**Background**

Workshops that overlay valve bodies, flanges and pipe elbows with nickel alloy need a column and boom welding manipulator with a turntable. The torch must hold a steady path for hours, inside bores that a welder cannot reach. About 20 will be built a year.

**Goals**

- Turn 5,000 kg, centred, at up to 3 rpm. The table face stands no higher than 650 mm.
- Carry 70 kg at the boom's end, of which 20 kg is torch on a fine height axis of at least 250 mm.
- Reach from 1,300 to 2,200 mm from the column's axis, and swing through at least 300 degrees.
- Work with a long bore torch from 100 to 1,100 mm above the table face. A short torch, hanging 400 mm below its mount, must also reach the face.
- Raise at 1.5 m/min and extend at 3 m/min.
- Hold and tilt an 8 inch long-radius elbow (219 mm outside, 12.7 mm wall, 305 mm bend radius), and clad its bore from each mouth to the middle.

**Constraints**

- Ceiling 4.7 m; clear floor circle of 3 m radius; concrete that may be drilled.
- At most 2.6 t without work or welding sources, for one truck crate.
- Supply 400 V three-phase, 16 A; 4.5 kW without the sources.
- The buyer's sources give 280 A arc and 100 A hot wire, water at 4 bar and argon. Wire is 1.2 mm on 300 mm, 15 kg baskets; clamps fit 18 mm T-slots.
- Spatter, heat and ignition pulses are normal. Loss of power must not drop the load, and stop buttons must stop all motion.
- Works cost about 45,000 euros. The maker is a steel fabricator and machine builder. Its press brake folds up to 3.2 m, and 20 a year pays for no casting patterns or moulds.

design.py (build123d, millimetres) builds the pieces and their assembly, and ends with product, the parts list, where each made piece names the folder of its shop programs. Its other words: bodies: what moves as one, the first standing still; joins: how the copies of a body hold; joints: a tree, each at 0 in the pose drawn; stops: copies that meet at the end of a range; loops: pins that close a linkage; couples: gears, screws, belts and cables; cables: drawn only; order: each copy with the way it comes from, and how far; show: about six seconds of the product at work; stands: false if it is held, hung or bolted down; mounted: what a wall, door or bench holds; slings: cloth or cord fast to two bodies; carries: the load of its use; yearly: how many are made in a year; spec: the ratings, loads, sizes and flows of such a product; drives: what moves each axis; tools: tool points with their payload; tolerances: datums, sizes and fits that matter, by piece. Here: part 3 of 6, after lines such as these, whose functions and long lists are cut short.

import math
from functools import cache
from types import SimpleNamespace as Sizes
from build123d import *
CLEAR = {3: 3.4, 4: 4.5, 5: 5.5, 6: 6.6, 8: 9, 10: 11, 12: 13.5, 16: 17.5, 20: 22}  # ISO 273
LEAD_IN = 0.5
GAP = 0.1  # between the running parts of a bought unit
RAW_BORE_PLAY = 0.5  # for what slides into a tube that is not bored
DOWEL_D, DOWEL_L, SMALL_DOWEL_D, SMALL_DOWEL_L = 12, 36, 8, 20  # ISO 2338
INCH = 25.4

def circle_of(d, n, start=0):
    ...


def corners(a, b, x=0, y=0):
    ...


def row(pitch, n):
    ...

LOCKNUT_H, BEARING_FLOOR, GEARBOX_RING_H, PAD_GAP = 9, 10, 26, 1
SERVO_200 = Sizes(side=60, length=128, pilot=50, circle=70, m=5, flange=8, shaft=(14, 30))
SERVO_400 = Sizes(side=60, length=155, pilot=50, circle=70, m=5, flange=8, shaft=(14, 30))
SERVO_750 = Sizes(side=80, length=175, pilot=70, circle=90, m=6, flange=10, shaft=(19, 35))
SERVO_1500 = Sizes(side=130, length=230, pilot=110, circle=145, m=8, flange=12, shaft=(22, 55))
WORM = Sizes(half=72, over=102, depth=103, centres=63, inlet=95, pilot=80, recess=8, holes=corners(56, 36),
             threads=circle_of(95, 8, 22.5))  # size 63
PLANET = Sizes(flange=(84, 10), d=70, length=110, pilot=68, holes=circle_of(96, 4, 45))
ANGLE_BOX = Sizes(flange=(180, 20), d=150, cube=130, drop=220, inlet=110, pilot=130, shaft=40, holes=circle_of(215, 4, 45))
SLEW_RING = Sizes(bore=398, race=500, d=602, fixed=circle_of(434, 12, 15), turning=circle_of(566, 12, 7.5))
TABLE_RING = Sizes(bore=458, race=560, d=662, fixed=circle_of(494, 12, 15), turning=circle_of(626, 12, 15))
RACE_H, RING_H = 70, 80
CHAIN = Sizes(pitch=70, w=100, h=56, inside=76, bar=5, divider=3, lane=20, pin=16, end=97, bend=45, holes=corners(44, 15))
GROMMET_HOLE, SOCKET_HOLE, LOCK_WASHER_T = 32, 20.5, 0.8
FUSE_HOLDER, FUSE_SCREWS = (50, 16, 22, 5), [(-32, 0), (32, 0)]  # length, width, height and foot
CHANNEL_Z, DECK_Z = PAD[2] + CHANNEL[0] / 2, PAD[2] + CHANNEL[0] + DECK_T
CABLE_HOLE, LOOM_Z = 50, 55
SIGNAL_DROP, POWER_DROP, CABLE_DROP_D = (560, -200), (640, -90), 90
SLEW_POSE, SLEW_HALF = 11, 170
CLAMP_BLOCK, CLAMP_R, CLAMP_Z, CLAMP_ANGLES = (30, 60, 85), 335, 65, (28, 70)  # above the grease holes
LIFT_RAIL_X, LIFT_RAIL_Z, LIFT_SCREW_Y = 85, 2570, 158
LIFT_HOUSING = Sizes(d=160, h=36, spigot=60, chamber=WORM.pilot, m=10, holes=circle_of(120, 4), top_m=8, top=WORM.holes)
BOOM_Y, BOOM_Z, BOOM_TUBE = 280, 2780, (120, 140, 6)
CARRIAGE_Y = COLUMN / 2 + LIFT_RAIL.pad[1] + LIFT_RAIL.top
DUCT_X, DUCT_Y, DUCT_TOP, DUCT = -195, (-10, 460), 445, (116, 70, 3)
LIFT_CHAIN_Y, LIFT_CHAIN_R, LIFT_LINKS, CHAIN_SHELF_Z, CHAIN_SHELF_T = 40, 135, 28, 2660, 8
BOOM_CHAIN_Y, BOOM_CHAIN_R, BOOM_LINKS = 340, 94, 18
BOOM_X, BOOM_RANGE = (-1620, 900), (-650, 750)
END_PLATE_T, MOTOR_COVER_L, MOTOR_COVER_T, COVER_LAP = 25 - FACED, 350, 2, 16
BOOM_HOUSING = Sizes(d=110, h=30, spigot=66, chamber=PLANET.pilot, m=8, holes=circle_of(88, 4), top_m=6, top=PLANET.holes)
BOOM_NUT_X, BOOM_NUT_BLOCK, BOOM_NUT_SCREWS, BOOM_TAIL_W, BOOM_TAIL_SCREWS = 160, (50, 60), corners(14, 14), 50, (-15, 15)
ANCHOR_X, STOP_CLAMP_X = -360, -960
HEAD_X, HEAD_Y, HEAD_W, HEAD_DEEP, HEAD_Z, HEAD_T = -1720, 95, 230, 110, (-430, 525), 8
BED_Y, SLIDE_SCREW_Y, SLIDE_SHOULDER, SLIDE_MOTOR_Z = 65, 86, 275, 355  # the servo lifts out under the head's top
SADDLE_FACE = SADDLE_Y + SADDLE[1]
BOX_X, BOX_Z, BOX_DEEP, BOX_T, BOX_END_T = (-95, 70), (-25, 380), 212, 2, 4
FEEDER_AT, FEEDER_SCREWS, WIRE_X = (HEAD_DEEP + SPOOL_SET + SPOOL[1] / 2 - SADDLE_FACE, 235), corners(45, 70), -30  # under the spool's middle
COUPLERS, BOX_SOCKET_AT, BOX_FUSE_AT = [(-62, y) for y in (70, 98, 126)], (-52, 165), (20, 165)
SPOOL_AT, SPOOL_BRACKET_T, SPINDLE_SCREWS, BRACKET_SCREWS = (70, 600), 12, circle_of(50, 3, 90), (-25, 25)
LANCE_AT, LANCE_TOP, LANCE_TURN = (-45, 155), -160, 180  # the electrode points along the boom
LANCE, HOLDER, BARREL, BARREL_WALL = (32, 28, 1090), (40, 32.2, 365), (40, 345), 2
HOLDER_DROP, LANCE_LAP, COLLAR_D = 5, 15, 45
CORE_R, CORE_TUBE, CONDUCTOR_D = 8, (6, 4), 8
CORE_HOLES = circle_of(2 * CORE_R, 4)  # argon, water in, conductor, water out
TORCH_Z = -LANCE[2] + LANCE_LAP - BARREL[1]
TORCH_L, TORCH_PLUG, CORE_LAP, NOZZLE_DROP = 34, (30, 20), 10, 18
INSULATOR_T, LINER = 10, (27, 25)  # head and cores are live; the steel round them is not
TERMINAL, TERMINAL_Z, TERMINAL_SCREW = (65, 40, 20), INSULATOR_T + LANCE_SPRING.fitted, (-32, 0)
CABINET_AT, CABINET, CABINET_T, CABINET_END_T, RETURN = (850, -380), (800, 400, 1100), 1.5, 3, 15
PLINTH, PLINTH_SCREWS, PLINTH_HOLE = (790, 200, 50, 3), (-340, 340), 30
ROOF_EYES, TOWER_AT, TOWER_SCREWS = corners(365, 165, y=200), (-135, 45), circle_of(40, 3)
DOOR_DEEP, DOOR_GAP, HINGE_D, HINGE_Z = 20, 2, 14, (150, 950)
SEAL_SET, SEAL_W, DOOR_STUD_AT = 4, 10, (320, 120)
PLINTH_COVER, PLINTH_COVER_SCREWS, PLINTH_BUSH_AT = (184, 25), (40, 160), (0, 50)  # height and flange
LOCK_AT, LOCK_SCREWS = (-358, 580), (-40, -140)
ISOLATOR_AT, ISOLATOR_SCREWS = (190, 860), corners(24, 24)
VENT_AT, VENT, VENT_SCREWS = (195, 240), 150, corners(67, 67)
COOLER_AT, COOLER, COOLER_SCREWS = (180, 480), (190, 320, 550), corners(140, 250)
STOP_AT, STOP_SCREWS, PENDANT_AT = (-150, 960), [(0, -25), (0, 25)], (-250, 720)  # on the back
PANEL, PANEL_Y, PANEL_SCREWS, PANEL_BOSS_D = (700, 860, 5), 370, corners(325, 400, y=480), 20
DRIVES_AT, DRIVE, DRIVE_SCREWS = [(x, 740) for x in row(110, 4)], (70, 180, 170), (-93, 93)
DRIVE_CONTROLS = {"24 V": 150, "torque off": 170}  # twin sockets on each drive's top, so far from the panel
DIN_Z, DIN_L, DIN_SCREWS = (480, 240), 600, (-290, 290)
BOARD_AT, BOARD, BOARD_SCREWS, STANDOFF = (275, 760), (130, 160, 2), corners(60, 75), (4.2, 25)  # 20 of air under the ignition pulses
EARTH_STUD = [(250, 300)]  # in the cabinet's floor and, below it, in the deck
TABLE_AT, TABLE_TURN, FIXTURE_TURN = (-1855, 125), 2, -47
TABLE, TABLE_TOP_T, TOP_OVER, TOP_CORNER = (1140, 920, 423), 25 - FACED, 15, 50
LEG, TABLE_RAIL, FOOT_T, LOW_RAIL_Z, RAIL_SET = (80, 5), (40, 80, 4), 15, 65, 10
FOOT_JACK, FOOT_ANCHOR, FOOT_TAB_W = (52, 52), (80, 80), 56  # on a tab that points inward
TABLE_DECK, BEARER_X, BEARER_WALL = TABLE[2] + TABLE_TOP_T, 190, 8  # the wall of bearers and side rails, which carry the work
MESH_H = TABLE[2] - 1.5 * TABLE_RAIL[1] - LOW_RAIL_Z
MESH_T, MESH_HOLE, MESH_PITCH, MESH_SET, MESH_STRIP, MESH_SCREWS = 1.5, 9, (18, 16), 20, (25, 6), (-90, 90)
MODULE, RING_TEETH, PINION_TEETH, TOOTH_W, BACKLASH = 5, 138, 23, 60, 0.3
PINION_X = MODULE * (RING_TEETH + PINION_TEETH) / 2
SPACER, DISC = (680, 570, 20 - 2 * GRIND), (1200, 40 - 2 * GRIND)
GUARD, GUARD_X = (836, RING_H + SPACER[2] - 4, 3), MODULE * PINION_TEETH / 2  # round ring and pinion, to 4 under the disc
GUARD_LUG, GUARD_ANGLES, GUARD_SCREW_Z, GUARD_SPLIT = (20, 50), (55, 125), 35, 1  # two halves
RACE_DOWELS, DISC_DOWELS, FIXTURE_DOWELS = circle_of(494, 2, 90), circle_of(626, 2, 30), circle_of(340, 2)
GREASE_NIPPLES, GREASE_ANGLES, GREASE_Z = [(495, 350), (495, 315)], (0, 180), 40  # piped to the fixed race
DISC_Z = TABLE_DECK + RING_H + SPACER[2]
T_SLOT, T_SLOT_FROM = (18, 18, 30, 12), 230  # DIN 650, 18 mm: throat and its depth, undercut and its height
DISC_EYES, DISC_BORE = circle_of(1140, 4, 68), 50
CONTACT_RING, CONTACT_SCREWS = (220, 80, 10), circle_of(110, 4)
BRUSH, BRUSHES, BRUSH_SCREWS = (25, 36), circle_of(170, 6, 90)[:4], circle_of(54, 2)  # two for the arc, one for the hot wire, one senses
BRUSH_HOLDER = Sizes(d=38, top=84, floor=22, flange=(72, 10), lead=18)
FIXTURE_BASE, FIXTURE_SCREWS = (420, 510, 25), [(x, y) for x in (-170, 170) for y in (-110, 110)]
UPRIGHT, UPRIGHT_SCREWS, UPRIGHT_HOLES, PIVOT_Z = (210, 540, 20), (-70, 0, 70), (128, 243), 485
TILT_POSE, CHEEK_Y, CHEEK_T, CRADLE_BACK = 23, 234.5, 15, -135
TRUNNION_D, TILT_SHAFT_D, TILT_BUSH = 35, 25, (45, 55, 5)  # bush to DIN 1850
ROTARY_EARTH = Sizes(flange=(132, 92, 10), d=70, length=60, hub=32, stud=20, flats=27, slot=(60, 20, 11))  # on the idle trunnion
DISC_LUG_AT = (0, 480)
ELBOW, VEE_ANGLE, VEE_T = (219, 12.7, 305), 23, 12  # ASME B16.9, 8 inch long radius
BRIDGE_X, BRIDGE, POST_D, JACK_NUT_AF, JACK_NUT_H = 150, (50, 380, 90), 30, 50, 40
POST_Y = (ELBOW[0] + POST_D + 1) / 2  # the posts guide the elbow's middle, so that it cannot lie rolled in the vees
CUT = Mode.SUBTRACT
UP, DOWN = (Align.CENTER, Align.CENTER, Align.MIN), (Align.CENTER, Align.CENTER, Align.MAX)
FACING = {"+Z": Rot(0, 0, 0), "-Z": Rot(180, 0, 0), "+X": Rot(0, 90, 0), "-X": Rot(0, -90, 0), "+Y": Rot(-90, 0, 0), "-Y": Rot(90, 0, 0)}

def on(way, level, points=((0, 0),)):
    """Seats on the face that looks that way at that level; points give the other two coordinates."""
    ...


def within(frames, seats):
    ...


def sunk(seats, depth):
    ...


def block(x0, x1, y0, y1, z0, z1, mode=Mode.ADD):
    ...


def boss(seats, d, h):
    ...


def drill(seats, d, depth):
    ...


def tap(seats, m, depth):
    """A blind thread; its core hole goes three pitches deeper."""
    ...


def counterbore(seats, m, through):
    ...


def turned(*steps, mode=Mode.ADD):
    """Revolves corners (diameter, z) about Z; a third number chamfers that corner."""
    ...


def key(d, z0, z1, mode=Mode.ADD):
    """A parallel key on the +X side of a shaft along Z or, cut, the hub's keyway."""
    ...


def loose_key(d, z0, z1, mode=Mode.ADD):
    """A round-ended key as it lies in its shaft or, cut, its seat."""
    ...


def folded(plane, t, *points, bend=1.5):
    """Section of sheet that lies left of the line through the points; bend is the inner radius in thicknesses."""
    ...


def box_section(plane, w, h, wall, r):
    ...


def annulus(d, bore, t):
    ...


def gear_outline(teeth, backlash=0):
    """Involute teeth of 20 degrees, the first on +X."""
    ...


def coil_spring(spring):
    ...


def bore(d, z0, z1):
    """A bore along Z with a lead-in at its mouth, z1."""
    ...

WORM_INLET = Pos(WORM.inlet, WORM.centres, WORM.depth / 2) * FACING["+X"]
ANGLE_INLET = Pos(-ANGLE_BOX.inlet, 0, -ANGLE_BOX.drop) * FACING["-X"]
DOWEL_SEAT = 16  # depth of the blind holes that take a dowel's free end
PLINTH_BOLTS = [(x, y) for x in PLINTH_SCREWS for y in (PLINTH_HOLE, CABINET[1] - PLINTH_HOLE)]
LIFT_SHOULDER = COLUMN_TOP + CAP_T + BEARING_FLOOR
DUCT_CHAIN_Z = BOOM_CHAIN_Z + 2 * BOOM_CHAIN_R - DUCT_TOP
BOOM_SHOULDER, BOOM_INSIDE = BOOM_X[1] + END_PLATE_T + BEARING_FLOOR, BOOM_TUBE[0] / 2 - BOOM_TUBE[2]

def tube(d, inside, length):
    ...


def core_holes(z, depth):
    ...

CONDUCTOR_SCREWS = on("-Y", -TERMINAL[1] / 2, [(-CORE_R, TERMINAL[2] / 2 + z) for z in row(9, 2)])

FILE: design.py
def make_lance_terminal():
    """Takes the cable's lug; two set screws press the conductor into its seat, and the tubes only pass."""
    length, w, t = TERMINAL
    with BuildPart() as p:
        block(w / 2 - length, w / 2, -w / 2, w / 2, 0, t)
        core_holes(t, t)
        drill(on("+Z", t, [TERMINAL_SCREW]), 8, t)
        drill(CONDUCTOR_SCREWS, 6, w / 2)
    return p.part


UNION_MOUTH = on("-X", -24, [(0, 7)])


def make_hose_union():
    """Push-in elbow from a core tube, whose end is z = 0, to its 8 mm hose."""
    with BuildPart() as p:
        turned((0, -16), (12, -16, 1), (12, 15, 1), (0, 15))
        boss(sunk(UNION_MOUTH, 24), 11, 24)
        boss(sunk(UNION_MOUTH, 17), 14, 17)
        drill(on("-Z", -16), CORE_TUBE[0], 16)
        drill(on("-Z", 0), CORE_TUBE[1] + 1, 11)
        drill(UNION_MOUTH, 8, 16)
        drill(UNION_MOUTH, CORE_TUBE[1], 24)
    return p.part


def make_barrel_collar():
    """Joins lance tube and torch barrel; z = 0 is the barrel's top."""
    plug, seat = BARREL[0] - 2 * BARREL_WALL - GAP, LANCE[0] + GAP
    with BuildPart() as p:
        turned((LANCE[1], -12), (plug, -12, LEAD_IN), (plug, 0), (COLLAR_D, 0, 1), (COLLAR_D, LANCE_LAP + 3, 1), (seat, LANCE_LAP + 3, LEAD_IN), (seat, 3), (LANCE[1], 3))
    return p.part


def make_torch_barrel():
    return tube(BARREL[0], BARREL[0] - 2 * BARREL_WALL, BARREL[1] - LANCE_LAP - 3 - INSULATOR_T)


def make_torch_insulator():
    plug, inside, top = BARREL[0] - 2 * BARREL_WALL - RAW_BORE_PLAY, TORCH_PLUG[0] + GAP, TORCH_PLUG[1] + INSULATOR_T
    with BuildPart() as p:
        turned((inside, 0, LEAD_IN), (BARREL[0], 0), (BARREL[0], INSULATOR_T), (plug, INSULATOR_T), (plug, top, LEAD_IN), (inside, top))
    return p.part


# Gas lens, collet and back cap are those of the 17/18/26 series of TIG torches, with 3/8-24 UNF threads. They lie across the lance,
# so that the barrel stays near the bore's middle and the whole ring is reached down to the middle of the elbow
TORCH_THREAD, TORCH_PITCH, TORCH_TAP, TORCH_BORE = 3 / 8 * INCH, INCH / 24, 10, 8.5
SEAT_X, SEAT_D = 17, 20
NOZZLE_SEAT, BACK_CAP_SEAT = on("+X", SEAT_X, [(0, -NOZZLE_DROP)]) + on("-X", -SEAT_X, [(0, -NOZZLE_DROP)])
COLLET = Sizes(d=5.6, head=7.8, length=50, nose=24)
CUP_L, LENS_L, ELECTRODE_D, ELECTRODE_L, ELECTRODE_TIP, ARC_L = 42, 28, 4, 75, 51, 3
BACK_CAP_TIP = 2 * SEAT_X + COLLET.nose - COLLET.length
POOL = (NOZZLE_SEAT * Pos(0, 0, ELECTRODE_TIP + ARC_L)).position
WATER_CROSSING, WATER_PLUG = on("+Y", TORCH_PLUG[0] / 2, [(0, 5)]), (4.4, 4)


def make_torch_head():
    plug, top = TORCH_PLUG
    with BuildPart() as p:
        turned((0, -TORCH_L), (BARREL[0], -TORCH_L, 4), (BARREL[0], 0), (plug, 0), (plug, top, LEAD_IN), (0, top))
        core_holes(top, CORE_LAP)
        drill(on("+Z", 10, CORE_HOLES[1::2]), CORE_TUBE[1], 5)
        drill(WATER_CROSSING, WATER_PLUG[0] + GAP, plug / 2 + CORE_R + 2)
        drill(on("+Z", 10, CORE_HOLES[:1]), CORE_TUBE[1], 10 + NOZZLE_DROP)  # argon
        drill(sunk([NOZZLE_SEAT, BACK_CAP_SEAT], -5), SEAT_D, 5)
        drill([NOZZLE_SEAT], TORCH_BORE, 2 * SEAT_X)
        drill([NOZZLE_SEAT, BACK_CAP_SEAT], TORCH_THREAD, TORCH_TAP)
    return p.part


def make_water_plug():
    return tube(WATER_PLUG[0], 0, WATER_PLUG[1])


COLLET_CONE = (COLLET.d, COLLET.nose - 2), (ELECTRODE_D + 0.4, COLLET.nose)


def make_gas_nozzle():
    """Ceramic cup no. 8 on its gas lens."""
    with BuildPart() as p:
        turned((COLLET.head, -6), (TORCH_THREAD, -6), (TORCH_THREAD, 0), (SEAT_D - 1, 0), (SEAT_D - 1, LENS_L), (16, LENS_L + 6), (16, CUP_L), (12.5, CUP_L), (12.5, LENS_L),
               (COLLET_CONE[1][0], LENS_L), *COLLET_CONE[::-1], (COLLET.head, COLLET_CONE[0][1]))
        drill(on("+Z", LENS_L, circle_of(8, 4)), 2, 10)
    return p.part


def make_collet():
    root, shut = COLLET.nose - COLLET.length, ELECTRODE_D - 0.08
    with BuildPart() as p:
        turned((ELECTRODE_D, root), (COLLET.head, root), (COLLET.head, root + 3), (COLLET.d, root + 3), *COLLET_CONE, (shut, COLLET.nose), (shut, 12), (ELECTRODE_D, 11))
        Box(0.4, COLLET.head, COLLET.nose, align=UP, mode=CUT)
    return p.part


def make_back_cap():
    """Presses the collet into the gas lens's cone."""
    with BuildPart() as p:
        turned((4.5, -BACK_CAP_TIP), (TORCH_THREAD, -BACK_CAP_TIP), (TORCH_THREAD, 0), (12, 0), (12, 1), (15, 1), (15, 12, 2), (0, 12), (0, 9), (4.5, 9))
    return p.part


def make_electrode():
    root = ELECTRODE_TIP - ELECTRODE_L
    with BuildPart() as p:
        turned((0, root), (ELECTRODE_D, root), (ELECTRODE_D, ELECTRODE_TIP - 6), (0.8, ELECTRODE_TIP), (0, ELECTRODE_TIP))
    return p.part


# The wire comes down beside the barrel, and a bent contact tube aims it at the pool's leading edge
GUIDE_Z, GUIDE_TURN, GUIDE_D, GUIDE_T, GUIDE_EAR_D = 55, -56, 48, 8, 20
GUIDE_LUGS, GUIDE_SLIT = (33, 20), 6
CONTACT_R, CONTACT_D, CONTACT_TOP, WIRE_ANGLE, STICK_OUT = 32, 8, 20, 60, 20
CERAMIC = Sizes(d=12, spigot=3.5, flange=17, t=4)
CONTACT_SEAT = Rot(Z=GUIDE_TURN) * Pos(CONTACT_R, 0, GUIDE_Z)
TO_POOL = (CONTACT_SEAT.inverse() * Pos(POOL)).position
GUIDE_SCREW = on("+Y", GUIDE_LUGS[1] / 2, [(4.5 - GUIDE_LUGS[0], -GUIDE_T / 2)])
LANCE_LEADS = {"conduit": (5, GUIDE_TURN), "hot wire": (11, -148)}  # diameter, and where it lies round the lance


def make_wire_guide():
    """A slit collar that a screw draws shut on the barrel."""
    with BuildPart() as p:
        with BuildSketch():
            Circle(GUIDE_D / 2)
            SlotCenterPoint((CONTACT_R / 2, 0), (0, 0), GUIDE_EAR_D)
            Rectangle(*GUIDE_LUGS, align=(Align.MAX, Align.CENTER))
            Rectangle(GUIDE_LUGS[0], GUIDE_SLIT, align=(Align.MAX, Align.CENTER), mode=CUT)
        extrude(amount=-GUIDE_T)
        drill(on("+Z", 0), BARREL[0] + GAP, GUIDE_T)
        drill(on("+Z", 0, [(CONTACT_R, 0)]), CERAMIC.d + 0.3, GUIDE_T)
        drill(GUIDE_SCREW, 4, GUIDE_LUGS[1])
        drill(GUIDE_SCREW, CLEAR[4], GUIDE_LUGS[1] / 2)
    return p.part


def make_ceramic_bush():
    inside = CONTACT_D + 2 * GAP
    with BuildPart() as p:
        turned((inside, -CERAMIC.spigot), (CERAMIC.d, -CERAMIC.spigot, LEAD_IN), (CERAMIC.d, 0), (CERAMIC.flange, 0), (CERAMIC.flange, CERAMIC.t), (inside, CERAMIC.t))
    return p.part


def make_contact_tube():
    """z = 0 is the guide's top; the neck bends toward +X."""
    out, lean, collar = math.hypot(TO_POOL.X, TO_POOL.Y), math.radians(WIRE_ANGLE), -GUIDE_T - CERAMIC.t
    with BuildPart() as p:
        turned((0, collar - 4), (14, collar - 4), (14, collar), (CONTACT_D, collar), (CONTACT_D, CONTACT_TOP), (0, CONTACT_TOP))
        with BuildLine(Plane.XZ) as neck:
            FilletPolyline((0, CONTACT_TOP), (0, TO_POOL.Z + out / math.tan(lean)), (out - STICK_OUT * math.sin(lean), TO_POOL.Z + STICK_OUT * math.cos(lean)), radius=30)
        for across, mode in ((6, Mode.ADD), (1.4, CUT)):
            with BuildSketch(Plane.XY.offset(CONTACT_TOP)):
                Circle(across / 2)
            sweep(path=neck.wire(), mode=mode)
    return p.part


def lead_beside(name, d):
    """Where a lead lies against a tube of that diameter."""
    across, turn = LANCE_LEADS[name]
    return circle_of(d + across, 1, turn)[0]


def make_lead_strap():
    """Ties both leads to the barrel's collar."""
    rounds = [((0, 0), COLLAR_D / 2)] + [(lead_beside(name, COLLAR_D), d / 2) for name, (d, _) in LANCE_LEADS.items()]
    with BuildPart() as p:
        for grow, mode in ((0.4, Mode.ADD), (0, CUT)):
            with BuildSketch():
                make_hull([Edge.make_circle(radius + grow, Plane((*at, 0))) for at, radius in rounds])
            extrude(amount=8, mode=mode)
    return p.part


# ---------------------------------------------------------------- cabinet
CABINET_HALF = CABINET[0] / 2
DOOR_Y = -DOOR_GAP - DOOR_DEEP
# Each unit on the cabinet has z = 0 on the wall's outside, and is screwed from within.
LEFT_WALL, RIGHT_WALL, BACK_WALL = Rot(90, -90, 0), Rot(90, 90, 0), Rot(90, 180, 0)
ISOLATOR_SEAT, VENT_SEAT = (Pos(-CABINET_HALF, *at) * LEFT_WALL for at in (ISOLATOR_AT, VENT_AT))
COOLER_SEAT = Pos(CABINET_HALF, *COOLER_AT) * RIGHT_WALL
STOP_SEAT, PENDANT_SEAT = (Pos(x, CABINET[1], z) * BACK_WALL for x, z in (STOP_AT, PENDANT_AT))
LOCK_SEAT = Pos(LOCK_AT[0], DOOR_Y, LOCK_AT[1]) * FACING["-Y"]
LOCK_HOLES = [(0, y) for y in LOCK_SCREWS]
FLOOR_HOLE = (SIGNAL_DROP[0] - CABINET_AT[0], SIGNAL_DROP[1] - CABINET_AT[1])
GLANDS = dict(zip(("pendant", "table", "sources", "earth", "work", "torch", "mains"), [(x + 50, 230) for x in row(45, 7)]))  # each grips one cable
*SMALL_GLANDS, MAINS_GLAND = GLANDS.values()
SERVICE_SOCKETS = [(x, 100) for x in row(60, 8)]  # argon, water in and out; torch, hot wire, the return of each, and the sources' control
PLINTH_COVER_SEATS = on("-Y", 0, [(side * (PLINTH[0] / 2 - 16), z) for side in (-1, 1) for z in PLINTH_COVER_SCREWS])


def plinth(sockets):
    length, h, flange, t = PLINTH
    with BuildPart() as p:
        extrude(folded(Plane.YZ, t, (flange, h), (0, h), (0, 0), (flange, 0)), amount=length / 2, both=True)
        drill(on("-Z", 0, [(x, PLINTH_HOLE) for x in PLINTH_SCREWS]), CLEAR[8], t)
        drill(on("+Z", h, [(x, PLINTH_HOLE) for x in PLINTH_SCREWS]), CLEAR[8], t)
        drill(PLINTH_COVER_SEATS, CLEAR[5], t)
        if sockets:
            drill(on("-Y", 0, sockets[:3]), 12.5, t)
            drill(on("-Y", 0, sockets[3:]), SOCKET_HOLE, t)
    return p.part


def make_front_plinth():
    return plinth([])


def make_rear_plinth():
    return plinth(SERVICE_SOCKETS)


def make_plinth_cover():
    """Shuts an end of the plinth; its origin is the middle of the plinth's foot."""
    (h, flange), x, t = PLINTH_COVER, PLINTH[0] / 2, PLINTH[3]
    y = CABINET[1] / 2 - t
    with BuildPart() as p:
        extrude(folded(Plane.XY.offset((PLINTH[1] - h) / 2), t, (x - flange, -y), (x, -y), (x, y), (x - flange, y)), amount=h)
        drill(within([Rot(Z=turn) * Pos(0, -y) for turn in (0, 180)], PLINTH_COVER_SEATS), 5, t)
        drill(on("+X", x, [PLINTH_BUSH_AT]), CABLE_HOLE, t)
    return p.part


def make_cabinet_shell():
    x, (_, deep, h), t = CABINET_HALF, CABINET, CABINET_T
    with BuildPart() as p:
        extrude(folded(Plane.XY.offset(CABINET_END_T), t, (x - RETURN, 0), (x, 0), (x, deep), (-x, deep), (-x, 0), (RETURN - x, 0)), amount=h - 2 * CABINET_END_T)
        for seat, holes, m in ((ISOLATOR_SEAT, ISOLATOR_SCREWS, 4), (VENT_SEAT, VENT_SCREWS, 4), (STOP_SEAT, STOP_SCREWS, 4), (COOLER_SEAT, COOLER_SCREWS, 6)):
            drill(within(seat, on("+Z", 0, holes)), CLEAR[m], t)
        drill(on("+Y", deep, PANEL_SCREWS) + on("+X", x, [(11, z - 20) for z in HINGE_Z]), 5.5, t)  # plug welds
        block(RETURN - x, LOCK_AT[0] - 13, 0, t, LOCK_AT[1] - 15, LOCK_AT[1] + 15)  # keeper for the lock's cam
        drill([ISOLATOR_SEAT, STOP_SEAT], 30, t)
        drill([VENT_SEAT], VENT - 30, t)
        drill(within(COOLER_SEAT, on("+Z", 0, [(0, -140), (0, 140)])), 180, t)
    return p.part


def make_cabinet_lip():
    """Above and below the opening, it completes the frame that the door's seal bears on."""
    with BuildPart() as p:
        block(RETURN - CABINET_HALF, CABINET_HALF - RETURN, 0, CABINET_T, 0, RETURN)
    return p.part


def cabinet_end():
    with BuildSketch() as outline:
        with Locations((0, CABINET[1] / 2)):
            RectangleRounded(*CABINET[:2], 2.5 * CABINET_T)
    extrude(outline.sketch, amount=CABINET_END_T)


def make_cabinet_floor():
    with BuildPart() as p:
        cabinet_end()
        drill(on("-Z", 0, PLINTH_BOLTS + EARTH_STUD), CLEAR[8], CABINET_END_T)
        drill(on("-Z", 0, [FLOOR_HOLE]), CABLE_HOLE, CABINET_END_T)
        drill(on("-Z", 0, SMALL_GLANDS), 16.5, CABINET_END_T)
        drill(on("-Z", 0, [MAINS_GLAND]), 25.5, CABINET_END_T)
    return p.part


def make_cabinet_roof():
    with BuildPart() as p:
        cabinet_end()
        drill(on("-Z", 0, ROOF_EYES + [TOWER_AT]), CLEAR[12], CABINET_END_T)
        drill(within(Pos(*TOWER_AT), on("-Z", 0, TOWER_SCREWS)), CLEAR[4], CABINET_END_T)
    return p.part


def make_cabinet_door():
    """y = 0 is its front; the flanges' corners stay open."""
    x, h, t, deep = CABINET_HALF, CABINET[2], CABINET_T, DOOR_DEEP
    bend = 2.5 * t
    with BuildPart() as p:
        extrude(folded(Plane.XY.offset(bend), t, (-x, deep), (-x, 0), (x, 0), (x, deep)), amount=h - 2 * bend)
        extrude(folded(Plane.YZ, t, (deep, h), (0, h), (0, 0), (deep, 0)), amount=x - bend, both=True)
        with Locations(*on("+Y", 0, corners(x, h / 2, y=h / 2))):
            Box(2 * bend + 2 * t, 2 * bend + 2 * t, deep, align=UP, mode=CUT)
        lock = Pos(0, -DOOR_Y) * LOCK_SEAT
        drill([lock], 22.5, t)
        drill(within(lock, on("+Z", 0, LOCK_HOLES)), CLEAR[4], t)
    return p.part


def make_door_seal():
    """y = 0 is the cabinet's front."""
    w, h = CABINET[0] - 2 * SEAL_SET, CABINET[2] - 2 * SEAL_SET
    with BuildPart() as p:
        with BuildSketch(Plane.XZ):
            with Locations((0, CABINET[2] / 2)):
                RectangleRounded(w, h, SEAL_W + 2)
                RectangleRounded(w - 2 * SEAL_W, h - 2 * SEAL_W, 2, mode=CUT)
        extrude(amount=-DOOR_Y - CABINET_T)
    return p.part


def make_hinge_half(pin):
    """Weld-on lift-off hinge; the half with the pin stands on the cabinet."""
    r, side = HINGE_D / 2, 1 if pin else -1
    with BuildPart() as p:
        Cylinder(r - 0.5, 40, align=DOWN if pin else UP)
        block(-r, 3 - r, 0, side * 17, 0, -side * 40)
        if pin:
            Cylinder(3.95, 28, align=UP)
        else:
            drill(on("-Z", 0), 8, 30)
    return p.part


CAM_Z = DOOR_Y - CABINET_T  # behind the keeper


def make_lock_plate():
    with BuildPart() as p:
        block(-17, 17, -170, 30, 0, 10)
        fillet(p.edges().filter_by(Axis.Z), 8)
        Cylinder(11, 14, align=DOWN)
        drill(on("+Z", 10), 14 + GAP, 24)
        drill(on("-Z", 0, LOCK_HOLES), 4, 8)
    return p.part


def make_lock_handle():
    with BuildPart() as p:
        block(-11, 11, -150, 14, 10 + GAP, 22)
        fillet(p.edges().filter_by(Axis.Z), 6)
        turned((0, 12), (14, 12), (14, -14 - GAP), (20, -14 - GAP), (20, CAM_Z), (0, CAM_Z))
        block(-4, 4, -4, 4, CAM_Z, CAM_Z - 2.8)
        drill(on("-Z", CAM_Z - 3), 5, 12)
    return p.part


def make_lock_cam():
    with BuildPart() as p:
        with BuildSketch():
            SlotCenterPoint((-7.5, 0), (0, 0), 20)
            Rectangle(8.2, 8.2, mode=CUT)
        extrude(amount=-3)
    return p.part


def make_isolator():
    with BuildPart() as p:
        Box(66, 66, 14, align=UP)
        fillet(p.edges().filter_by(Axis.Z), 5)
        boss(on("+Z", 14), 46, 8)
        block(-6, 6, -26, 26, 22, 38)
        Cylinder(14, 45, align=DOWN)
        drill(on("-Z", 0, ISOLATOR_SCREWS), 4, 9)
    return p.part


def make_filter_vent():
    with BuildPart() as p:
        Box(VENT, VENT, 12, align=UP)
        fillet(p.edges().filter_by(Axis.Z), 5)
        with GridLocations(0, 12, 1, 10):
            Box(VENT - 28, 6, 12, align=UP, mode=CUT)
        drill(on("-Z", 0, VENT_SCREWS), 4, 9)
    return p.part


def make_cabinet_cooler():
    deep, w, h = COOLER
    with BuildPart() as p:
        Box(w, h, deep, align=UP)
        with Locations((0, 0, deep)):
            with GridLocations(0, 24, 1, 18):
                Box(w - 60, 10, 6, align=DOWN, mode=CUT)
        drill(on("-Z", 0, COOLER_SCREWS), 6, 14)
    return p.part


def button_seat(at):
    drill([at], 22, 3)
    drill(sunk([at], 3), 28, 5)


STOP_BUTTON, PENDANT_BUTTON = Pos(0, 0, 55), Pos(0, 88, 55)


def make_stop_box():
    with BuildPart() as p:
        Box(72, 72, 55, align=UP)
        fillet(p.edges().filter_by(Axis.Z), 6)
        drill(on("-Z", 0, STOP_SCREWS), 4, 9)
        button_seat(STOP_BUTTON)
    return p.part


def make_stop_button():
    with BuildPart() as p:
        turned((0, -8), (28, -8), (28, -3), (22, -3), (22, 0), (24, 0), (24, 14), (40, 14), (40, 26, 5), (0, 26))
    return p.part


def make_pendant():
    with BuildPart() as p:
        Box(130, 240, 55, align=UP)
        fillet(p.edges().filter_by(Axis.Z), 18)
        block(-50, 50, -20, 55, 53, 55, CUT)  # screen
        boss(on("+Z", 55, [(x, y - 70) for x in row(28, 4) for y in row(28, 3)]), 16, 2)
        button_seat(PENDANT_BUTTON)
    return p.part


def make_mains_plug():
    """IEC 60309, 16 A, five poles"""
    with BuildPart() as p:
        turned((0, 0), (30, 0, 3), (36, 30), (64, 50), (64, 100, 2), (56, 100), (56, 137), (52, 137), (52, 100), (0, 100))
        boss(on("+Z", 100, circle_of(26.5, 5)), 5, 35)
    return p.part


TOWER_LAMP, TOWER_FOOT = (50, 55), 225


def make_tower_foot():
    with BuildPart() as p:
        turned((0, 0), (60, 0), (60, 10), (30, 14), (30, 40), (18, 40), (18, 125), (TOWER_LAMP[0], 130), (TOWER_LAMP[0], TOWER_FOOT), (0, TOWER_FOOT))
        drill(on("-Z", 0, TOWER_SCREWS), 4, 9)
    return p.part


def make_tower_lamp():
    with BuildPart() as p:
        turned((0, 0), (TOWER_LAMP[0], 0, 1), (*TOWER_LAMP, 1), (0, TOWER_LAMP[1]))
    return p.part


# What stands on the panel has z = 0 on its front, and y up.
DRIVE_HOLES = [(x, y + v) for x, y in DRIVES_AT for v in DRIVE_SCREWS]
DIN_HOLES = [(x, y) for y in DIN_Z for x in DIN_SCREWS]
BOARD_HOLES = [(BOARD_AT[0] + x, BOARD_AT[1] + y) for x, y in BOARD_SCREWS]
DIN_H = 7.5


def make_mounting_panel():
    w, h, t = PANEL
    with BuildPart() as p:
        with BuildSketch():
            with Locations((0, sum(y for _, y in PANEL_SCREWS) / 4)):
                RectangleRounded(w, h, 6)
        extrude(amount=-t)
        drill(on("+Z", 0, PANEL_SCREWS), CLEAR[6], t)
        drill(on("+Z", 0, DRIVE_HOLES + DIN_HOLES), 5, t)
        drill(on("+Z", 0, BOARD_HOLES), STANDOFF[0], t)
    return p.part


def make_panel_boss():
    length = CABINET[1] - CABINET_T - PANEL_Y - PANEL[2]
    with BuildPart() as p:
        Cylinder(PANEL_BOSS_D / 2, length, align=DOWN)
        tap(on("+Z", 0), 6, 14)
    return p.part


def make_din_rail():
    """EN 60715, 35 x 7.5."""
    side = [(12.5, 1), (12.5, DIN_H), (17.5, DIN_H), (17.5, DIN_H - 1), (13.5, DIN_H - 1), (13.5, 0)]
    with BuildPart() as p:
        with BuildSketch(Plane.YZ):
            Polygon(*side[::-1], *[(-y, z) for y, z in side], align=None)
        extrude(amount=DIN_L / 2, both=True)
        drill(on("+Z", 1, [(x, 0) for x in DIN_SCREWS]), CLEAR[5], 1)
    return p.part


def make_rail_module(w, h, deep, poles):
    """A unit that clips on the top-hat rail, with a row of terminals above and below."""
    with BuildPart() as p:
        block(-w / 2, w / 2, -h / 2, h / 2, 4, deep - 16)
        block(-w / 2, w / 2, 15 - h / 2, h / 2 - 15, 4, deep)
        block(-w, w, -17.5, 17.5, DIN_H - 1, DIN_H, CUT)
        block(-w, w, -15.5, 15.5, 0, DIN_H, CUT)
        drill(on("+Z", deep - 16, [(x, side * (h / 2 - 7)) for x in row(w / poles, poles) for side in (-1, 1)]), 4.5, 6)
    return p.part


def make_servo_drive():
    w, deep, h = DRIVE
    with BuildPart() as p:
        Box(w, h + 32, 4, align=UP)
        Box(w, h, deep, align=UP)
        with Locations(*[(w / 2, 0, deep / 2 + z) for z in row(16, 9)]):  # heat sink
            Box(24, h, 9, mode=CUT)
        with Locations(*[(-8, y, deep) for y in row(50, 3)]):  # keyed sockets
            Box(16, 36, 10, align=UP)
        with Locations(*on("+Y", h / 2, [(0, z) for z in DRIVE_CONTROLS.values()])):
            Box(36, 12, 10, align=UP)
        drill(on("+Z", 4, [(0, y) for y in DRIVE_SCREWS]), CLEAR[5], 4)
    return p.part


def make_standoff():
    with BuildPart() as p:
        annulus(STANDOFF[0], 3, STANDOFF[1])
    return p.part


def make_arc_voltage_board():
    with BuildPart() as p:
        Box(*BOARD, align=UP)
        drill(on("+Z", BOARD[2], BOARD_SCREWS), 3.2, BOARD[2])
    return p.part


# ---------------------------------------------------------------- turntable
def make_table_foot():
    with BuildPart() as p:
        with BuildSketch():
            RectangleRounded(LEG[0], LEG[0], 2 * LEG[1])
            SlotCenterPoint(Vector(FOOT_ANCHOR) / 2, FOOT_ANCHOR, FOOT_TAB_W)
            Circle(7.5, mode=CUT)  # vent
        extrude(amount=FOOT_T)
        drill(on("+Z", FOOT_T, [FOOT_JACK]), 16, FOOT_T)  # levelling screw; the foot is then packed and anchored
        drill(on("+Z", FOOT_T, [FOOT_ANCHOR]), CLEAR[16], FOOT_T)
    return p.part


def make_table_leg():
    with BuildPart() as p:
        extrude(box_section(Plane.XY, LEG[0], *LEG, 2 * LEG[1]), amount=TABLE[2] - FOOT_T)
    return p.part


def table_rail(length, wall=TABLE_RAIL[2]):
    with BuildPart() as p:
        extrude(box_section(Plane.YZ, *TABLE_RAIL[:2], wall, 1.5 * wall), amount=length / 2, both=True)
        drill(on("+Y", TABLE_RAIL[0] / 2), 7, wall)  # vent
    return p.part


def make_table_side_rail():
    return table_rail(TABLE[0] - 2 * LEG[0], BEARER_WALL)


def make_table_end_rail():
    return table_rail(TABLE[1] - 2 * LEG[0])


def make_table_bearer():
    return table_rail(TABLE[1] - 2 * (RAIL_SET + TABLE_RAIL[0]), BEARER_WALL)


TABLE_CABLE_HOLE, TABLE_FUSE_AT = 60, (0, -170)


def make_table_top():
    t = TABLE_TOP_T
    with BuildPart() as p:
        with BuildSketch():
            RectangleRounded(TABLE[0] + 2 * TOP_OVER, TABLE[1] + 2 * TOP_OVER, TOP_CORNER)
            Circle(TABLE_CABLE_HOLE / 2, mode=CUT)
            with Locations((PINION_X, 0)):
                Circle(ANGLE_BOX.pilot / 2, mode=CUT)
        extrude(amount=t)
        drill(on("+Z", t, TABLE_RING.fixed + TABLE_EYES), 16, t)
        drill(within(Pos(PINION_X, 0), on("+Z", t, ANGLE_BOX.holes)), 12, t)
        drill(within(on("+Z", t, BRUSHES), on("+Z", 0, BRUSH_SCREWS)), 6, t)
        drill(on("+Z", t, BRUSHES), BRUSH_HOLDER.d + 1, t)
        drill(on("+Z", t, RACE_DOWELS), DOWEL_D, t)
        drill(on("+Z", t, GREASE_NIPPLES), 8, t)
        tap(within(Pos(*TABLE_FUSE_AT), on("-Z", 0, FUSE_SCREWS)), 4, 9)
    return p.part


TABLE_EYES = corners(TABLE[0] / 2 - 55, TABLE[1] / 2 - 55)


def make_mesh_strip():
    w, t = MESH_STRIP
    with BuildPart() as p:
        block(-w / 2, w / 2, 0, t, -MESH_H / 2, MESH_H / 2)
        drill(on("-Y", 0, [(0, z) for z in MESH_SCREWS]), 5, t)
    return p.part


def mesh_grid(span):
    """Columns and rows of a panel's staggered holes."""
    return int((span - 2 * LEG[0] - 2 * MESH_STRIP[0]) / MESH_PITCH[0]) // 3 * 3, 14


def mesh_screws(span):
    return corners(span / 2 - LEG[0] - MESH_STRIP[0] / 2, MESH_SCREWS[1])


def mesh_panel(span):
    columns, rows = mesh_grid(span)
    spots = [(x + MESH_PITCH[0] * (k % 2 - 0.5) / 2, y, MESH_HOLE) for k, y in enumerate(row(MESH_PITCH[1], rows)) for x in row(MESH_PITCH[0], columns)]
    spots += [(x, y, CLEAR[5]) for x, y in mesh_screws(span)]
    sheet = Face(Wire.make_rect(span - 2 * LEG[0] - 4, MESH_H - 4), [Wire.make_circle(d / 2, Plane((x, y, 0))) for x, y, d in spots])
    with BuildPart() as p:
        extrude(sheet, amount=MESH_T, dir=(0, 0, 1), clean=False)
    return p.part


def make_side_mesh():
    return mesh_panel(TABLE[0])


def make_end_mesh():
    return mesh_panel(TABLE[1])

def make_table_pinion():
    with BuildPart() as p:
        extrude(gear_outline(PINION_TEETH, BACKLASH), amount=TOOTH_W, dir=(0, 0, 1))
        bore(ANGLE_BOX.shaft, TOOTH_W, 0)
        key(ANGLE_BOX.shaft, 0, TOOTH_W, CUT)
    return p.part


END_WASHER_T = 6


def make_end_washer():
    with BuildPart() as p:
        annulus(60, CLEAR[12], END_WASHER_T)
    return p.part


def make_disc_spacer():
    with BuildPart() as p:
        annulus(*SPACER)
        drill(on("+Z", SPACER[2], TABLE_RING.turning), CLEAR[16], SPACER[2])
        drill(on("+Z", SPACER[2], DISC_DOWELS), DOWEL_D, SPACER[2])
    return p.part


FIXTURE_ON_DISC = Rot(Z=FIXTURE_TURN - TABLE_TURN)


def make_table_disc():
    d, t = DISC
    throat, lip, wide, high = T_SLOT
    with BuildPart() as p:
        annulus(d, DISC_BORE, t)
        for w, top in ((throat, t), (wide, t - lip)):
            with BuildSketch(Plane.XY.offset(t - lip - high)):
                with PolarLocations((T_SLOT_FROM + d) / 2, 4):
                    SlotCenterToCenter(d - T_SLOT_FROM, w)
            extrude(amount=top - (t - lip - high), mode=CUT)
        counterbore(on("+Z", t, TABLE_RING.turning), 16, t)
        drill(on("+Z", t, DISC_EYES), 16, t)
        tap(within(FIXTURE_ON_DISC, on("+Z", t, FIXTURE_SCREWS)), 12, 24)
        tap(within(FIXTURE_ON_DISC, on("+Z", t, [DISC_LUG_AT])), 8, 18)
        drill(on("-Z", 0, DISC_DOWELS) + within(FIXTURE_ON_DISC, on("+Z", t, FIXTURE_DOWELS)), DOWEL_D + GAP, DOWEL_SEAT)
        tap(on("-Z", 0, CONTACT_SCREWS), 8, 14)
        drill(on("-Z", 0, CONTACT_SCREWS), 6.8, t)
    return p.part


GUARD_SEATS = within([Rot(Z=a) for a in GUARD_ANGLES], on("+X", GUARD[0] / 2, [(0, GUARD_SCREW_Z)]))


def make_gear_guard():
    """One half; it is drawn out from under the disc to grease and inspect the teeth."""
    d, h, t = GUARD
    with BuildPart() as p:
        annulus(d, d - 2 * t, h)
        block(-d, d, -d, GUARD_SPLIT / 2, 0, h, CUT)
        drill(GUARD_SEATS, CLEAR[6], 2 * t)
    return p.part


def make_guard_lug():
    d, h = GUARD_LUG
    with BuildPart() as p:
        Cylinder(d / 2, h, align=UP)
        drill(on("+X", d / 2, [(0, GUARD_SCREW_Z)]), 6, d)
    return p.part


def make_contact_ring():
    with BuildPart() as p:
        annulus(*CONTACT_RING)
        drill(on("-Z", 0, CONTACT_SCREWS), CLEAR[8], CONTACT_RING[2])
    return p.part


BRUSH_TOP, BRUSH_FOOT = RING_H + SPACER[2] - CONTACT_RING[2], -TABLE_TOP_T - BRUSH_HOLDER.flange[1]
BRUSH_SPRING = Sizes(d=24, wire=2, coils=6, fitted=BRUSH_TOP - BRUSH[1] - BRUSH_HOLDER.floor, free=48)


def make_brush_holder():
    """Insulates its brush, so that no current passes the balls; it comes out downward. z = 0 is the table top's face."""
    h, flange = BRUSH_HOLDER, BRUSH_HOLDER.flange[0]
    with BuildPart() as p:
        turned((h.lead, BRUSH_FOOT), (flange, BRUSH_FOOT, LEAD_IN), (flange, -TABLE_TOP_T, LEAD_IN), (h.d, -TABLE_TOP_T), (h.d, h.top, 1), (BRUSH[0], h.top, LEAD_IN),
               (BRUSH[0], h.floor), (h.lead, h.floor))
        drill(on("-Z", BRUSH_FOOT, BRUSH_SCREWS), CLEAR[6], h.flange[1])
    return p.part


def make_brush_spring():
    return coil_spring(BRUSH_SPRING)


def make_earth_brush():
    return tube(BRUSH[0] - 2 * GAP, 0, BRUSH[1])


# ---------------------------------------------------------------- fixture; the cradle tilts about Y
def make_fixture_base():
    w, length, t = FIXTURE_BASE
    with BuildPart() as p:
        with BuildSketch() as outline:
            Rectangle(w, length)
            chamfer(outline.vertices(), (w - UPRIGHT[0]) / 2)
            Circle(DISC_BORE / 2, mode=CUT)
        extrude(amount=t)
        drill(on("+Z", t, FIXTURE_SCREWS), CLEAR[12], t)
        drill(on("+Z", t, FIXTURE_DOWELS), DOWEL_D, t)
        tap(within([Rot(Z=0), Rot(Z=180)], on("-Y", -length / 2, [(x, t / 2) for x in UPRIGHT_SCREWS])), 10, 24)
    return p.part


UPRIGHT_SEATS = on("-Y", -UPRIGHT[2], [(x, FIXTURE_BASE[2] / 2) for x in UPRIGHT_SCREWS])


def make_fixture_upright():
    w, h, t = UPRIGHT
    with BuildPart() as p:
        with BuildSketch(Plane.XZ) as outline:
            Rectangle(w, h, align=(Align.CENTER, Align.MIN))
            chamfer(outline.vertices().group_by(Axis.Y)[-1], 35)
            with Locations(*[(0, z) for z in UPRIGHT_HOLES]):
                Circle(35, mode=CUT)
            with Locations((0, PIVOT_Z)):
                Circle(TILT_BUSH[0] / 2 + GAP, mode=CUT)
        extrude(amount=t)
        counterbore(UPRIGHT_SEATS, 10, t)
        drill(on("-Y", -t, [(x, PIVOT_Z + z) for x, z in WORM.holes]), 8, t)
    return p.part


def make_tilt_bush():
    d, flange, t = TILT_BUSH
    with BuildPart() as p:
        turned((TRUNNION_D, -t, LEAD_IN), (flange, -t), (flange, 0), (d, 0), (d, UPRIGHT[2] - 1, LEAD_IN), (TRUNNION_D, UPRIGHT[2] - 1))
    return p.part


CRADLE_HALF, TRUNNION_ROOT = 200, 40


def make_cradle_cheek():
    back = CRADLE_BACK - CHEEK_T
    with BuildPart() as p:
        with BuildSketch(Plane.XZ):
            Polygon((back, -CRADLE_HALF), (12, -CRADLE_HALF), (110, -100), (110, 100), (12, CRADLE_HALF), (back, CRADLE_HALF), align=None)
            Circle(TRUNNION_ROOT / 2 + GAP, mode=CUT)
            with Locations((-82, 176), (-48, 164)):  # for a stop bar
                Circle(4.5, mode=CUT)
        extrude(amount=CHEEK_T / 2, both=True)
    return p.part


def make_cradle_back():
    with BuildPart() as p:
        with BuildSketch(Plane.YZ):
            Rectangle(2 * CHEEK_Y, 2 * CRADLE_HALF)
            RectangleRounded(180, 170, 30, mode=CUT)
        extrude(amount=-CHEEK_T)
    return p.part


def make_cradle_vee():
    """Square to the elbow's centre line, which passes through its origin. The flanks stay bare of paint: they take the current from the work."""
    lean = math.radians(VEE_ANGLE)
    foot = ELBOW[2] - (ELBOW[2] - CRADLE_BACK - VEE_T / 2 * math.sin(lean)) / math.cos(lean)
    apex = -ELBOW[0] / 2 / math.sin(math.radians(60))
    mouth = apex + 90 * math.tan(math.radians(30))
    with BuildPart() as p:
        with BuildSketch():
            Polygon((foot, -105), (mouth, -105), (mouth, -90), (apex, 0), (mouth, 90), (mouth, 105), (foot, 105), align=None)
        extrude(amount=VEE_T / 2, both=True)
    return p.part


def make_cradle_post():
    with BuildPart() as p:
        Cylinder(POST_D / 2, BRIDGE_X - CRADLE_BACK, align=DOWN)
        tap(on("+Z", 0), 16, 26)
    return p.part


def make_clamp_bridge():
    t, length, w = BRIDGE
    with BuildPart() as p:
        Box(w, length, t, align=UP)
        drill(on("+Z", t, [(0, -POST_Y), (0, POST_Y)]), CLEAR[16], t)
        drill(on("+Z", t), CLEAR[20], t)
    return p.part


def make_jack_nut():
    with BuildPart() as p:
        with BuildSketch():
            RegularPolygon(JACK_NUT_AF / 2, 6, major_radius=False)
        extrude(amount=JACK_NUT_H)
        drill(on("+Z", JACK_NUT_H), 20, JACK_NUT_H)
    return p.part


JACK_L = 260
JACK_TIP = ELBOW[2] - math.sqrt((ELBOW[2] - ELBOW[0] / 2) ** 2 - 9.4 ** 2)  # its rim bears in the elbow's throat
TRUNNION_L = FIXTURE_BASE[1] / 2 + UPRIGHT[2] - CHEEK_Y - 1
TILT_KEY = (60, 116)


def make_idle_trunnion():
    d = TRUNNION_D - 2 * GAP
    with BuildPart() as p:
        turned((0, 0), (TRUNNION_ROOT, 0, 1), (TRUNNION_ROOT, CHEEK_T), (d, CHEEK_T), (d, TRUNNION_L, 1), (0, TRUNNION_L))
        tap(on("+Z", TRUNNION_L), 16, ROTARY_EARTH.stud + 4)
    return p.part


def make_rotary_earth_shaft():
    """Screwed tight on the trunnion's bare end by its two flats; z = 0 is the upright's outside."""
    e = ROTARY_EARTH
    with BuildPart() as p:
        turned((0, -1 - e.stud), (16, -1 - e.stud, 1), (16, -1), (e.hub, -1), (e.hub, 15), (50, 15), (50, 35), (0, 35))
        for side in (-1, 1):
            block(side * e.flats / 2, side * e.hub, -e.hub, e.hub, -1, e.slot[2], CUT)
    return p.part


def make_rotary_earth_housing():
    """Its sprung contact discs take the current past the tilt bushes and the worm."""
    e = ROTARY_EARTH
    with BuildPart() as p:
        Box(*e.flange, align=UP)
        fillet(p.edges().filter_by(Axis.Z), 10)
        Cylinder(e.d / 2, e.length, align=UP)
        drill(on("-Z", 0), e.hub + 2 * GAP, 20)
        drill(on("-Z", 15 - GAP), 50 + 2 * GAP, 20 + 2 * GAP)
        block(-e.slot[0] / 2, e.slot[0] / 2, -e.flange[1], e.slot[1], 0, e.slot[2], CUT)  # open downward, for the shaft's spanner
        drill(on("-Z", 0, WORM.holes), CLEAR[8], e.flange[2])
        drill(on("+Z", e.length), 8, 18)
    return p.part


def make_drive_trunnion():
    d, shaft, end = TRUNNION_D - 2 * GAP, TILT_SHAFT_D - 0.04, TRUNNION_L + WORM.depth
    with BuildPart() as p:
        turned((0, 0), (TRUNNION_ROOT, 0, 1), (TRUNNION_ROOT, CHEEK_T), (d, CHEEK_T), (d, TRUNNION_L, 1), (shaft, TRUNNION_L), (shaft, end, 1), (0, end))
        loose_key(TILT_SHAFT_D, *TILT_KEY, CUT)
    return p.part


def make_elbow():
    """Its origin is the centre of its bend."""
    d, wall, r = ELBOW
    with BuildPart() as p:
        with BuildSketch(Plane.XY.rotated((0, -45, 0))):
            with Locations((-r, 0)):
                Circle(d / 2)
                Circle(d / 2 - wall, mode=CUT)
        revolve(axis=Axis.Y, revolution_arc=90)
    return p.part


# ================================================================ where each unit stands
COL = Rot(Z=SLEW_POSE)
CAR = COL * Pos(0, CARRIAGE_Y, BOOM_Z)
ARM = COL * Pos(0, BOOM_Y, BOOM_Z)
ARM_END = ARM * Pos(BOOM_X[1] + END_PLATE_T, 0, 0)
HEAD = ARM * Pos(HEAD_X, HEAD_Y, 0)
BOX = HEAD * Pos(0, SADDLE_FACE, 0)
FEEDER = BOX * Pos(WIRE_X, *FEEDER_AT)
SPINDLE = HEAD * Pos(SPOOL_AT[0], HEAD_DEEP, SPOOL_AT[1]) * FACING["+Y"]
LANCE_FRAME = HEAD * Pos(*LANCE_AT, LANCE_TOP) * Rot(Z=LANCE_TURN)
TORCH = LANCE_FRAME * Pos(0, 0, TORCH_Z)
GUIDE, CONTACT_TUBE = TORCH * Rot(Z=GUIDE_TURN) * Pos(0, 0, GUIDE_Z), TORCH * CONTACT_SEAT
HOT_WIRE_SEAT = CONTACT_TUBE * Pos(0, 0, CERAMIC.t) * Rot(Z=60)
COLLAR = LANCE_FRAME * Pos(0, 0, -LANCE[2] - 3)
LUG_SEAT = LANCE_FRAME * Pos(*TERMINAL_SCREW, TERMINAL_Z + TERMINAL[2])
LIFT_AXIS = COL * Pos(0, LIFT_SCREW_Y, LIFT_SHOULDER)
BOOM_AXIS = ARM * Pos(BOOM_SHOULDER, 0, 0) * Plane.YZ.location
SLIDE_AXIS = HEAD * Pos(0, SLIDE_SCREW_Y, SLIDE_SHOULDER)
OVER = FACING["-Z"]
LIFT_NUT = COL * Pos(0, LIFT_SCREW_Y, BOOM_Z)
BOOM_NUT = ARM * Pos(BOOM_NUT_X, 0, 0) * Plane.YZ.location * OVER
SLIDE_NUT = HEAD * Pos(0, SLIDE_SCREW_Y, 0)
LIFT_CASE = LIFT_AXIS * Pos(0, 0, -BEARING_FLOOR) * Rot(Z=-90)
BOOM_CASE = BOOM_AXIS * Pos(0, 0, -BEARING_FLOOR)
LIFT_RING, BOOM_RING = LIFT_CASE * Pos(0, 0, LIFT_HOUSING.h), BOOM_CASE * Pos(0, 0, BOOM_HOUSING.h)
LIFT_GEAR, BOOM_GEAR = within([LIFT_RING, BOOM_RING], [Pos(0, 0, GEARBOX_RING_H)])
LIFT_BRAKE = LIFT_GEAR * Pos(0, 0, WORM.depth)
CAB = Pos(*CABINET_AT, DECK_Z + PLINTH[1])
PLINTHS = [CAB * Pos(0, 0, -PLINTH[1]), CAB * Pos(0, CABINET[1], -PLINTH[1]) * Rot(Z=180)]
PANEL_FRONT = CAB * Pos(0, PANEL_Y, 0) * FACING["-Y"]
EARTH_SEATS = [CAB * Pos(*EARTH_STUD[0], z + LOCK_WASHER_T) for z in (CABINET_END_T, -PLINTH[1])]
DOOR_STUD = CAB * on("+Y", DOOR_Y + CABINET_T, [DOOR_STUD_AT])[0]
DOOR_EARTH = DOOR_STUD * Pos(0, 0, LOCK_WASHER_T)
GLAND_SEATS = dict(zip(GLANDS, within(CAB, on("-Z", 0, GLANDS.values()))))
LOCK, TOWER = CAB * LOCK_SEAT, CAB * Pos(*TOWER_AT, CABINET[2])
HINGES = [CAB * Pos(CABINET_HALF + HINGE_D / 2, -DOOR_GAP / 2, z) for z in HINGE_Z]
MAINS_PLUG = Pos(1640, 20, 32) * FACING["+Y"]
TAB = Pos(*TABLE_AT) * Rot(Z=TABLE_TURN)
TABLE_GEAR = TAB * Pos(PINION_X, 0, TABLE[2])
FIX = TAB * Pos(0, 0, DISC_Z + DISC[1]) * FIXTURE_ON_DISC
CRADLE = FIX * Pos(0, 0, PIVOT_Z) * Rot(Y=-TILT_POSE)
ELBOW_SEAT = CRADLE * Pos(ELBOW[2], 0, 0)
BOTH_WAYS = [Rot(Z=0), Rot(Z=180)]
UPRIGHTS = within(within(FIX, BOTH_WAYS), [Pos(0, -FIXTURE_BASE[1] / 2, 0)])
TRUNNIONS = within(within(CRADLE, BOTH_WAYS), on("-Y", -CHEEK_Y))
TILT_GEAR, TILT_EARTH = within(UPRIGHTS, on("-Y", -UPRIGHT[2], [(0, PIVOT_Z)]))
RETURN_LUGS = [TILT_EARTH * Pos(0, 0, ROTARY_EARTH.length) * Rot(Z=90), FIX * Pos(*DISC_LUG_AT) * Rot(Z=90)]
PLINTH_COVERS = within(CAB * Pos(0, CABINET[1] / 2, -PLINTH[1]), BOTH_WAYS)
MOTORS = {"Lift": (SERVO_750, LIFT_GEAR * WORM_INLET * OVER, "column"), "Boom": (SERVO_400, BOOM_GEAR * Pos(0, 0, PLANET.length) * OVER * Rot(Z=180), "boom"),
          "Slide": (SERVO_200, HEAD * Pos(0, SLIDE_SCREW_Y, SLIDE_MOTOR_Z) * OVER, "boom"), "Table": (SERVO_1500, TABLE_GEAR * ANGLE_INLET * OVER, "base")}
CLAMPS = [Rot(Z=a) * Pos(SLEW_RING.d / 2, 0, DECK_Z + CLAMP_Z) * FACING["+X"] for a in CLAMP_ANGLES]
SOCKETS, BOX_COUPLERS = within(PLINTHS[1], on("-Y", 0, SERVICE_SOCKETS)), within(BOX, on("-Z", BOX_Z[0], COUPLERS))
BOX_SOCKET = BOX * on("-Z", BOX_Z[0], [BOX_SOCKET_AT])[0]
BRUSH_SEATS = within(TAB, on("+Z", TABLE_DECK, BRUSHES))
BOX_FUSE, TABLE_FUSE = BOX * Pos(*BOX_FUSE_AT, BOX_Z[0] + BOX_END_T), TAB * on("-Z", TABLE[2], [TABLE_FUSE_AT])[0]
# Rail, x on it, and width, height, depth and poles of what clips on the cabinet's rails
MODULES = {"PLC": (0, [-150], (200, 100, 85, 16)), "Safety relay": (0, [10], (45, 100, 115, 4)), "Power supply": (0, [120], (70, 125, 120, 4)),
           "Breaker": (1, [-220], (54, 85, 75, 3)), "Contactor": (1, [-140, -80], (45, 80, 95, 4)), "Terminal block": (1, [110], (200, 60, 50, 24))}

LIFT_CHAIN_TOP, BOOM_CHAIN_X = BOOM_Z + DUCT_TOP - DUCT[2] - CHAIN.end, DUCT_X + DUCT[0] / 2 + CHAIN.end
CHAINS = {"lift": Sizes(links=LIFT_LINKS, r=LIFT_CHAIN_R, to="column", reach=LIFT_CHAIN_TOP - CHAIN_SHELF_Z + CHAIN.end,
                        start=COL * Plane((DUCT_X, LIFT_CHAIN_Y, LIFT_CHAIN_TOP), (-1, 0, 0), (0, -1, 0)).location),
          "boom": Sizes(links=BOOM_LINKS, r=BOOM_CHAIN_R, to="boom", reach=ANCHOR_X + CHAIN.end - BOOM_CHAIN_X,
                        start=COL * Plane((BOOM_CHAIN_X, BOOM_CHAIN_Y, BOOM_Z + DUCT_TOP + DUCT_CHAIN_Z), (0, 1, 0), (0, 0, -1)).location)}


def chain_bends(chain, travel=0):
    """The angle at each pin of a chain that lies in a U, with its axis moved so far."""
    reach, arc = chain.reach + travel, math.pi * chain.r
    straight = (chain.links * CHAIN.pitch - arc + reach) / 2

    def spot(s):
        turn = min(max(s - straight, 0), arc) / chain.r
        return min(s, straight) + chain.r * math.sin(turn) - max(s - straight - arc, 0), chain.r * (1 - math.cos(turn))

    for _ in range(6):
        s, pins = 0, [(0, 0)]
        for _ in range(chain.links):
            for _ in range(7):
                s += CHAIN.pitch - math.dist(spot(s), pins[-1])
            pins.append(spot(s))
        straight += (reach - pins[-1][0]) / 2
    headings = [0] + [math.degrees(math.atan2(abs(b[1] - a[1]), b[0] - a[0])) for a, b in zip(pins, pins[1:])]
    return [b - a for a, b in zip(headings, headings[1:])]


def chain_links(name):
    """Body and place of each link as drawn, and of the end bracket last."""
    chain, links = CHAINS[name], []
    at = chain.start
    for k, bend in enumerate(chain_bends(chain)):
        links.append((f"{name} link {k + 1}", at * Rot(X=bend)))
        at = links[-1][1] * Pos(0, CHAIN.pitch, 0)
    return links + [(chain.to, at)]
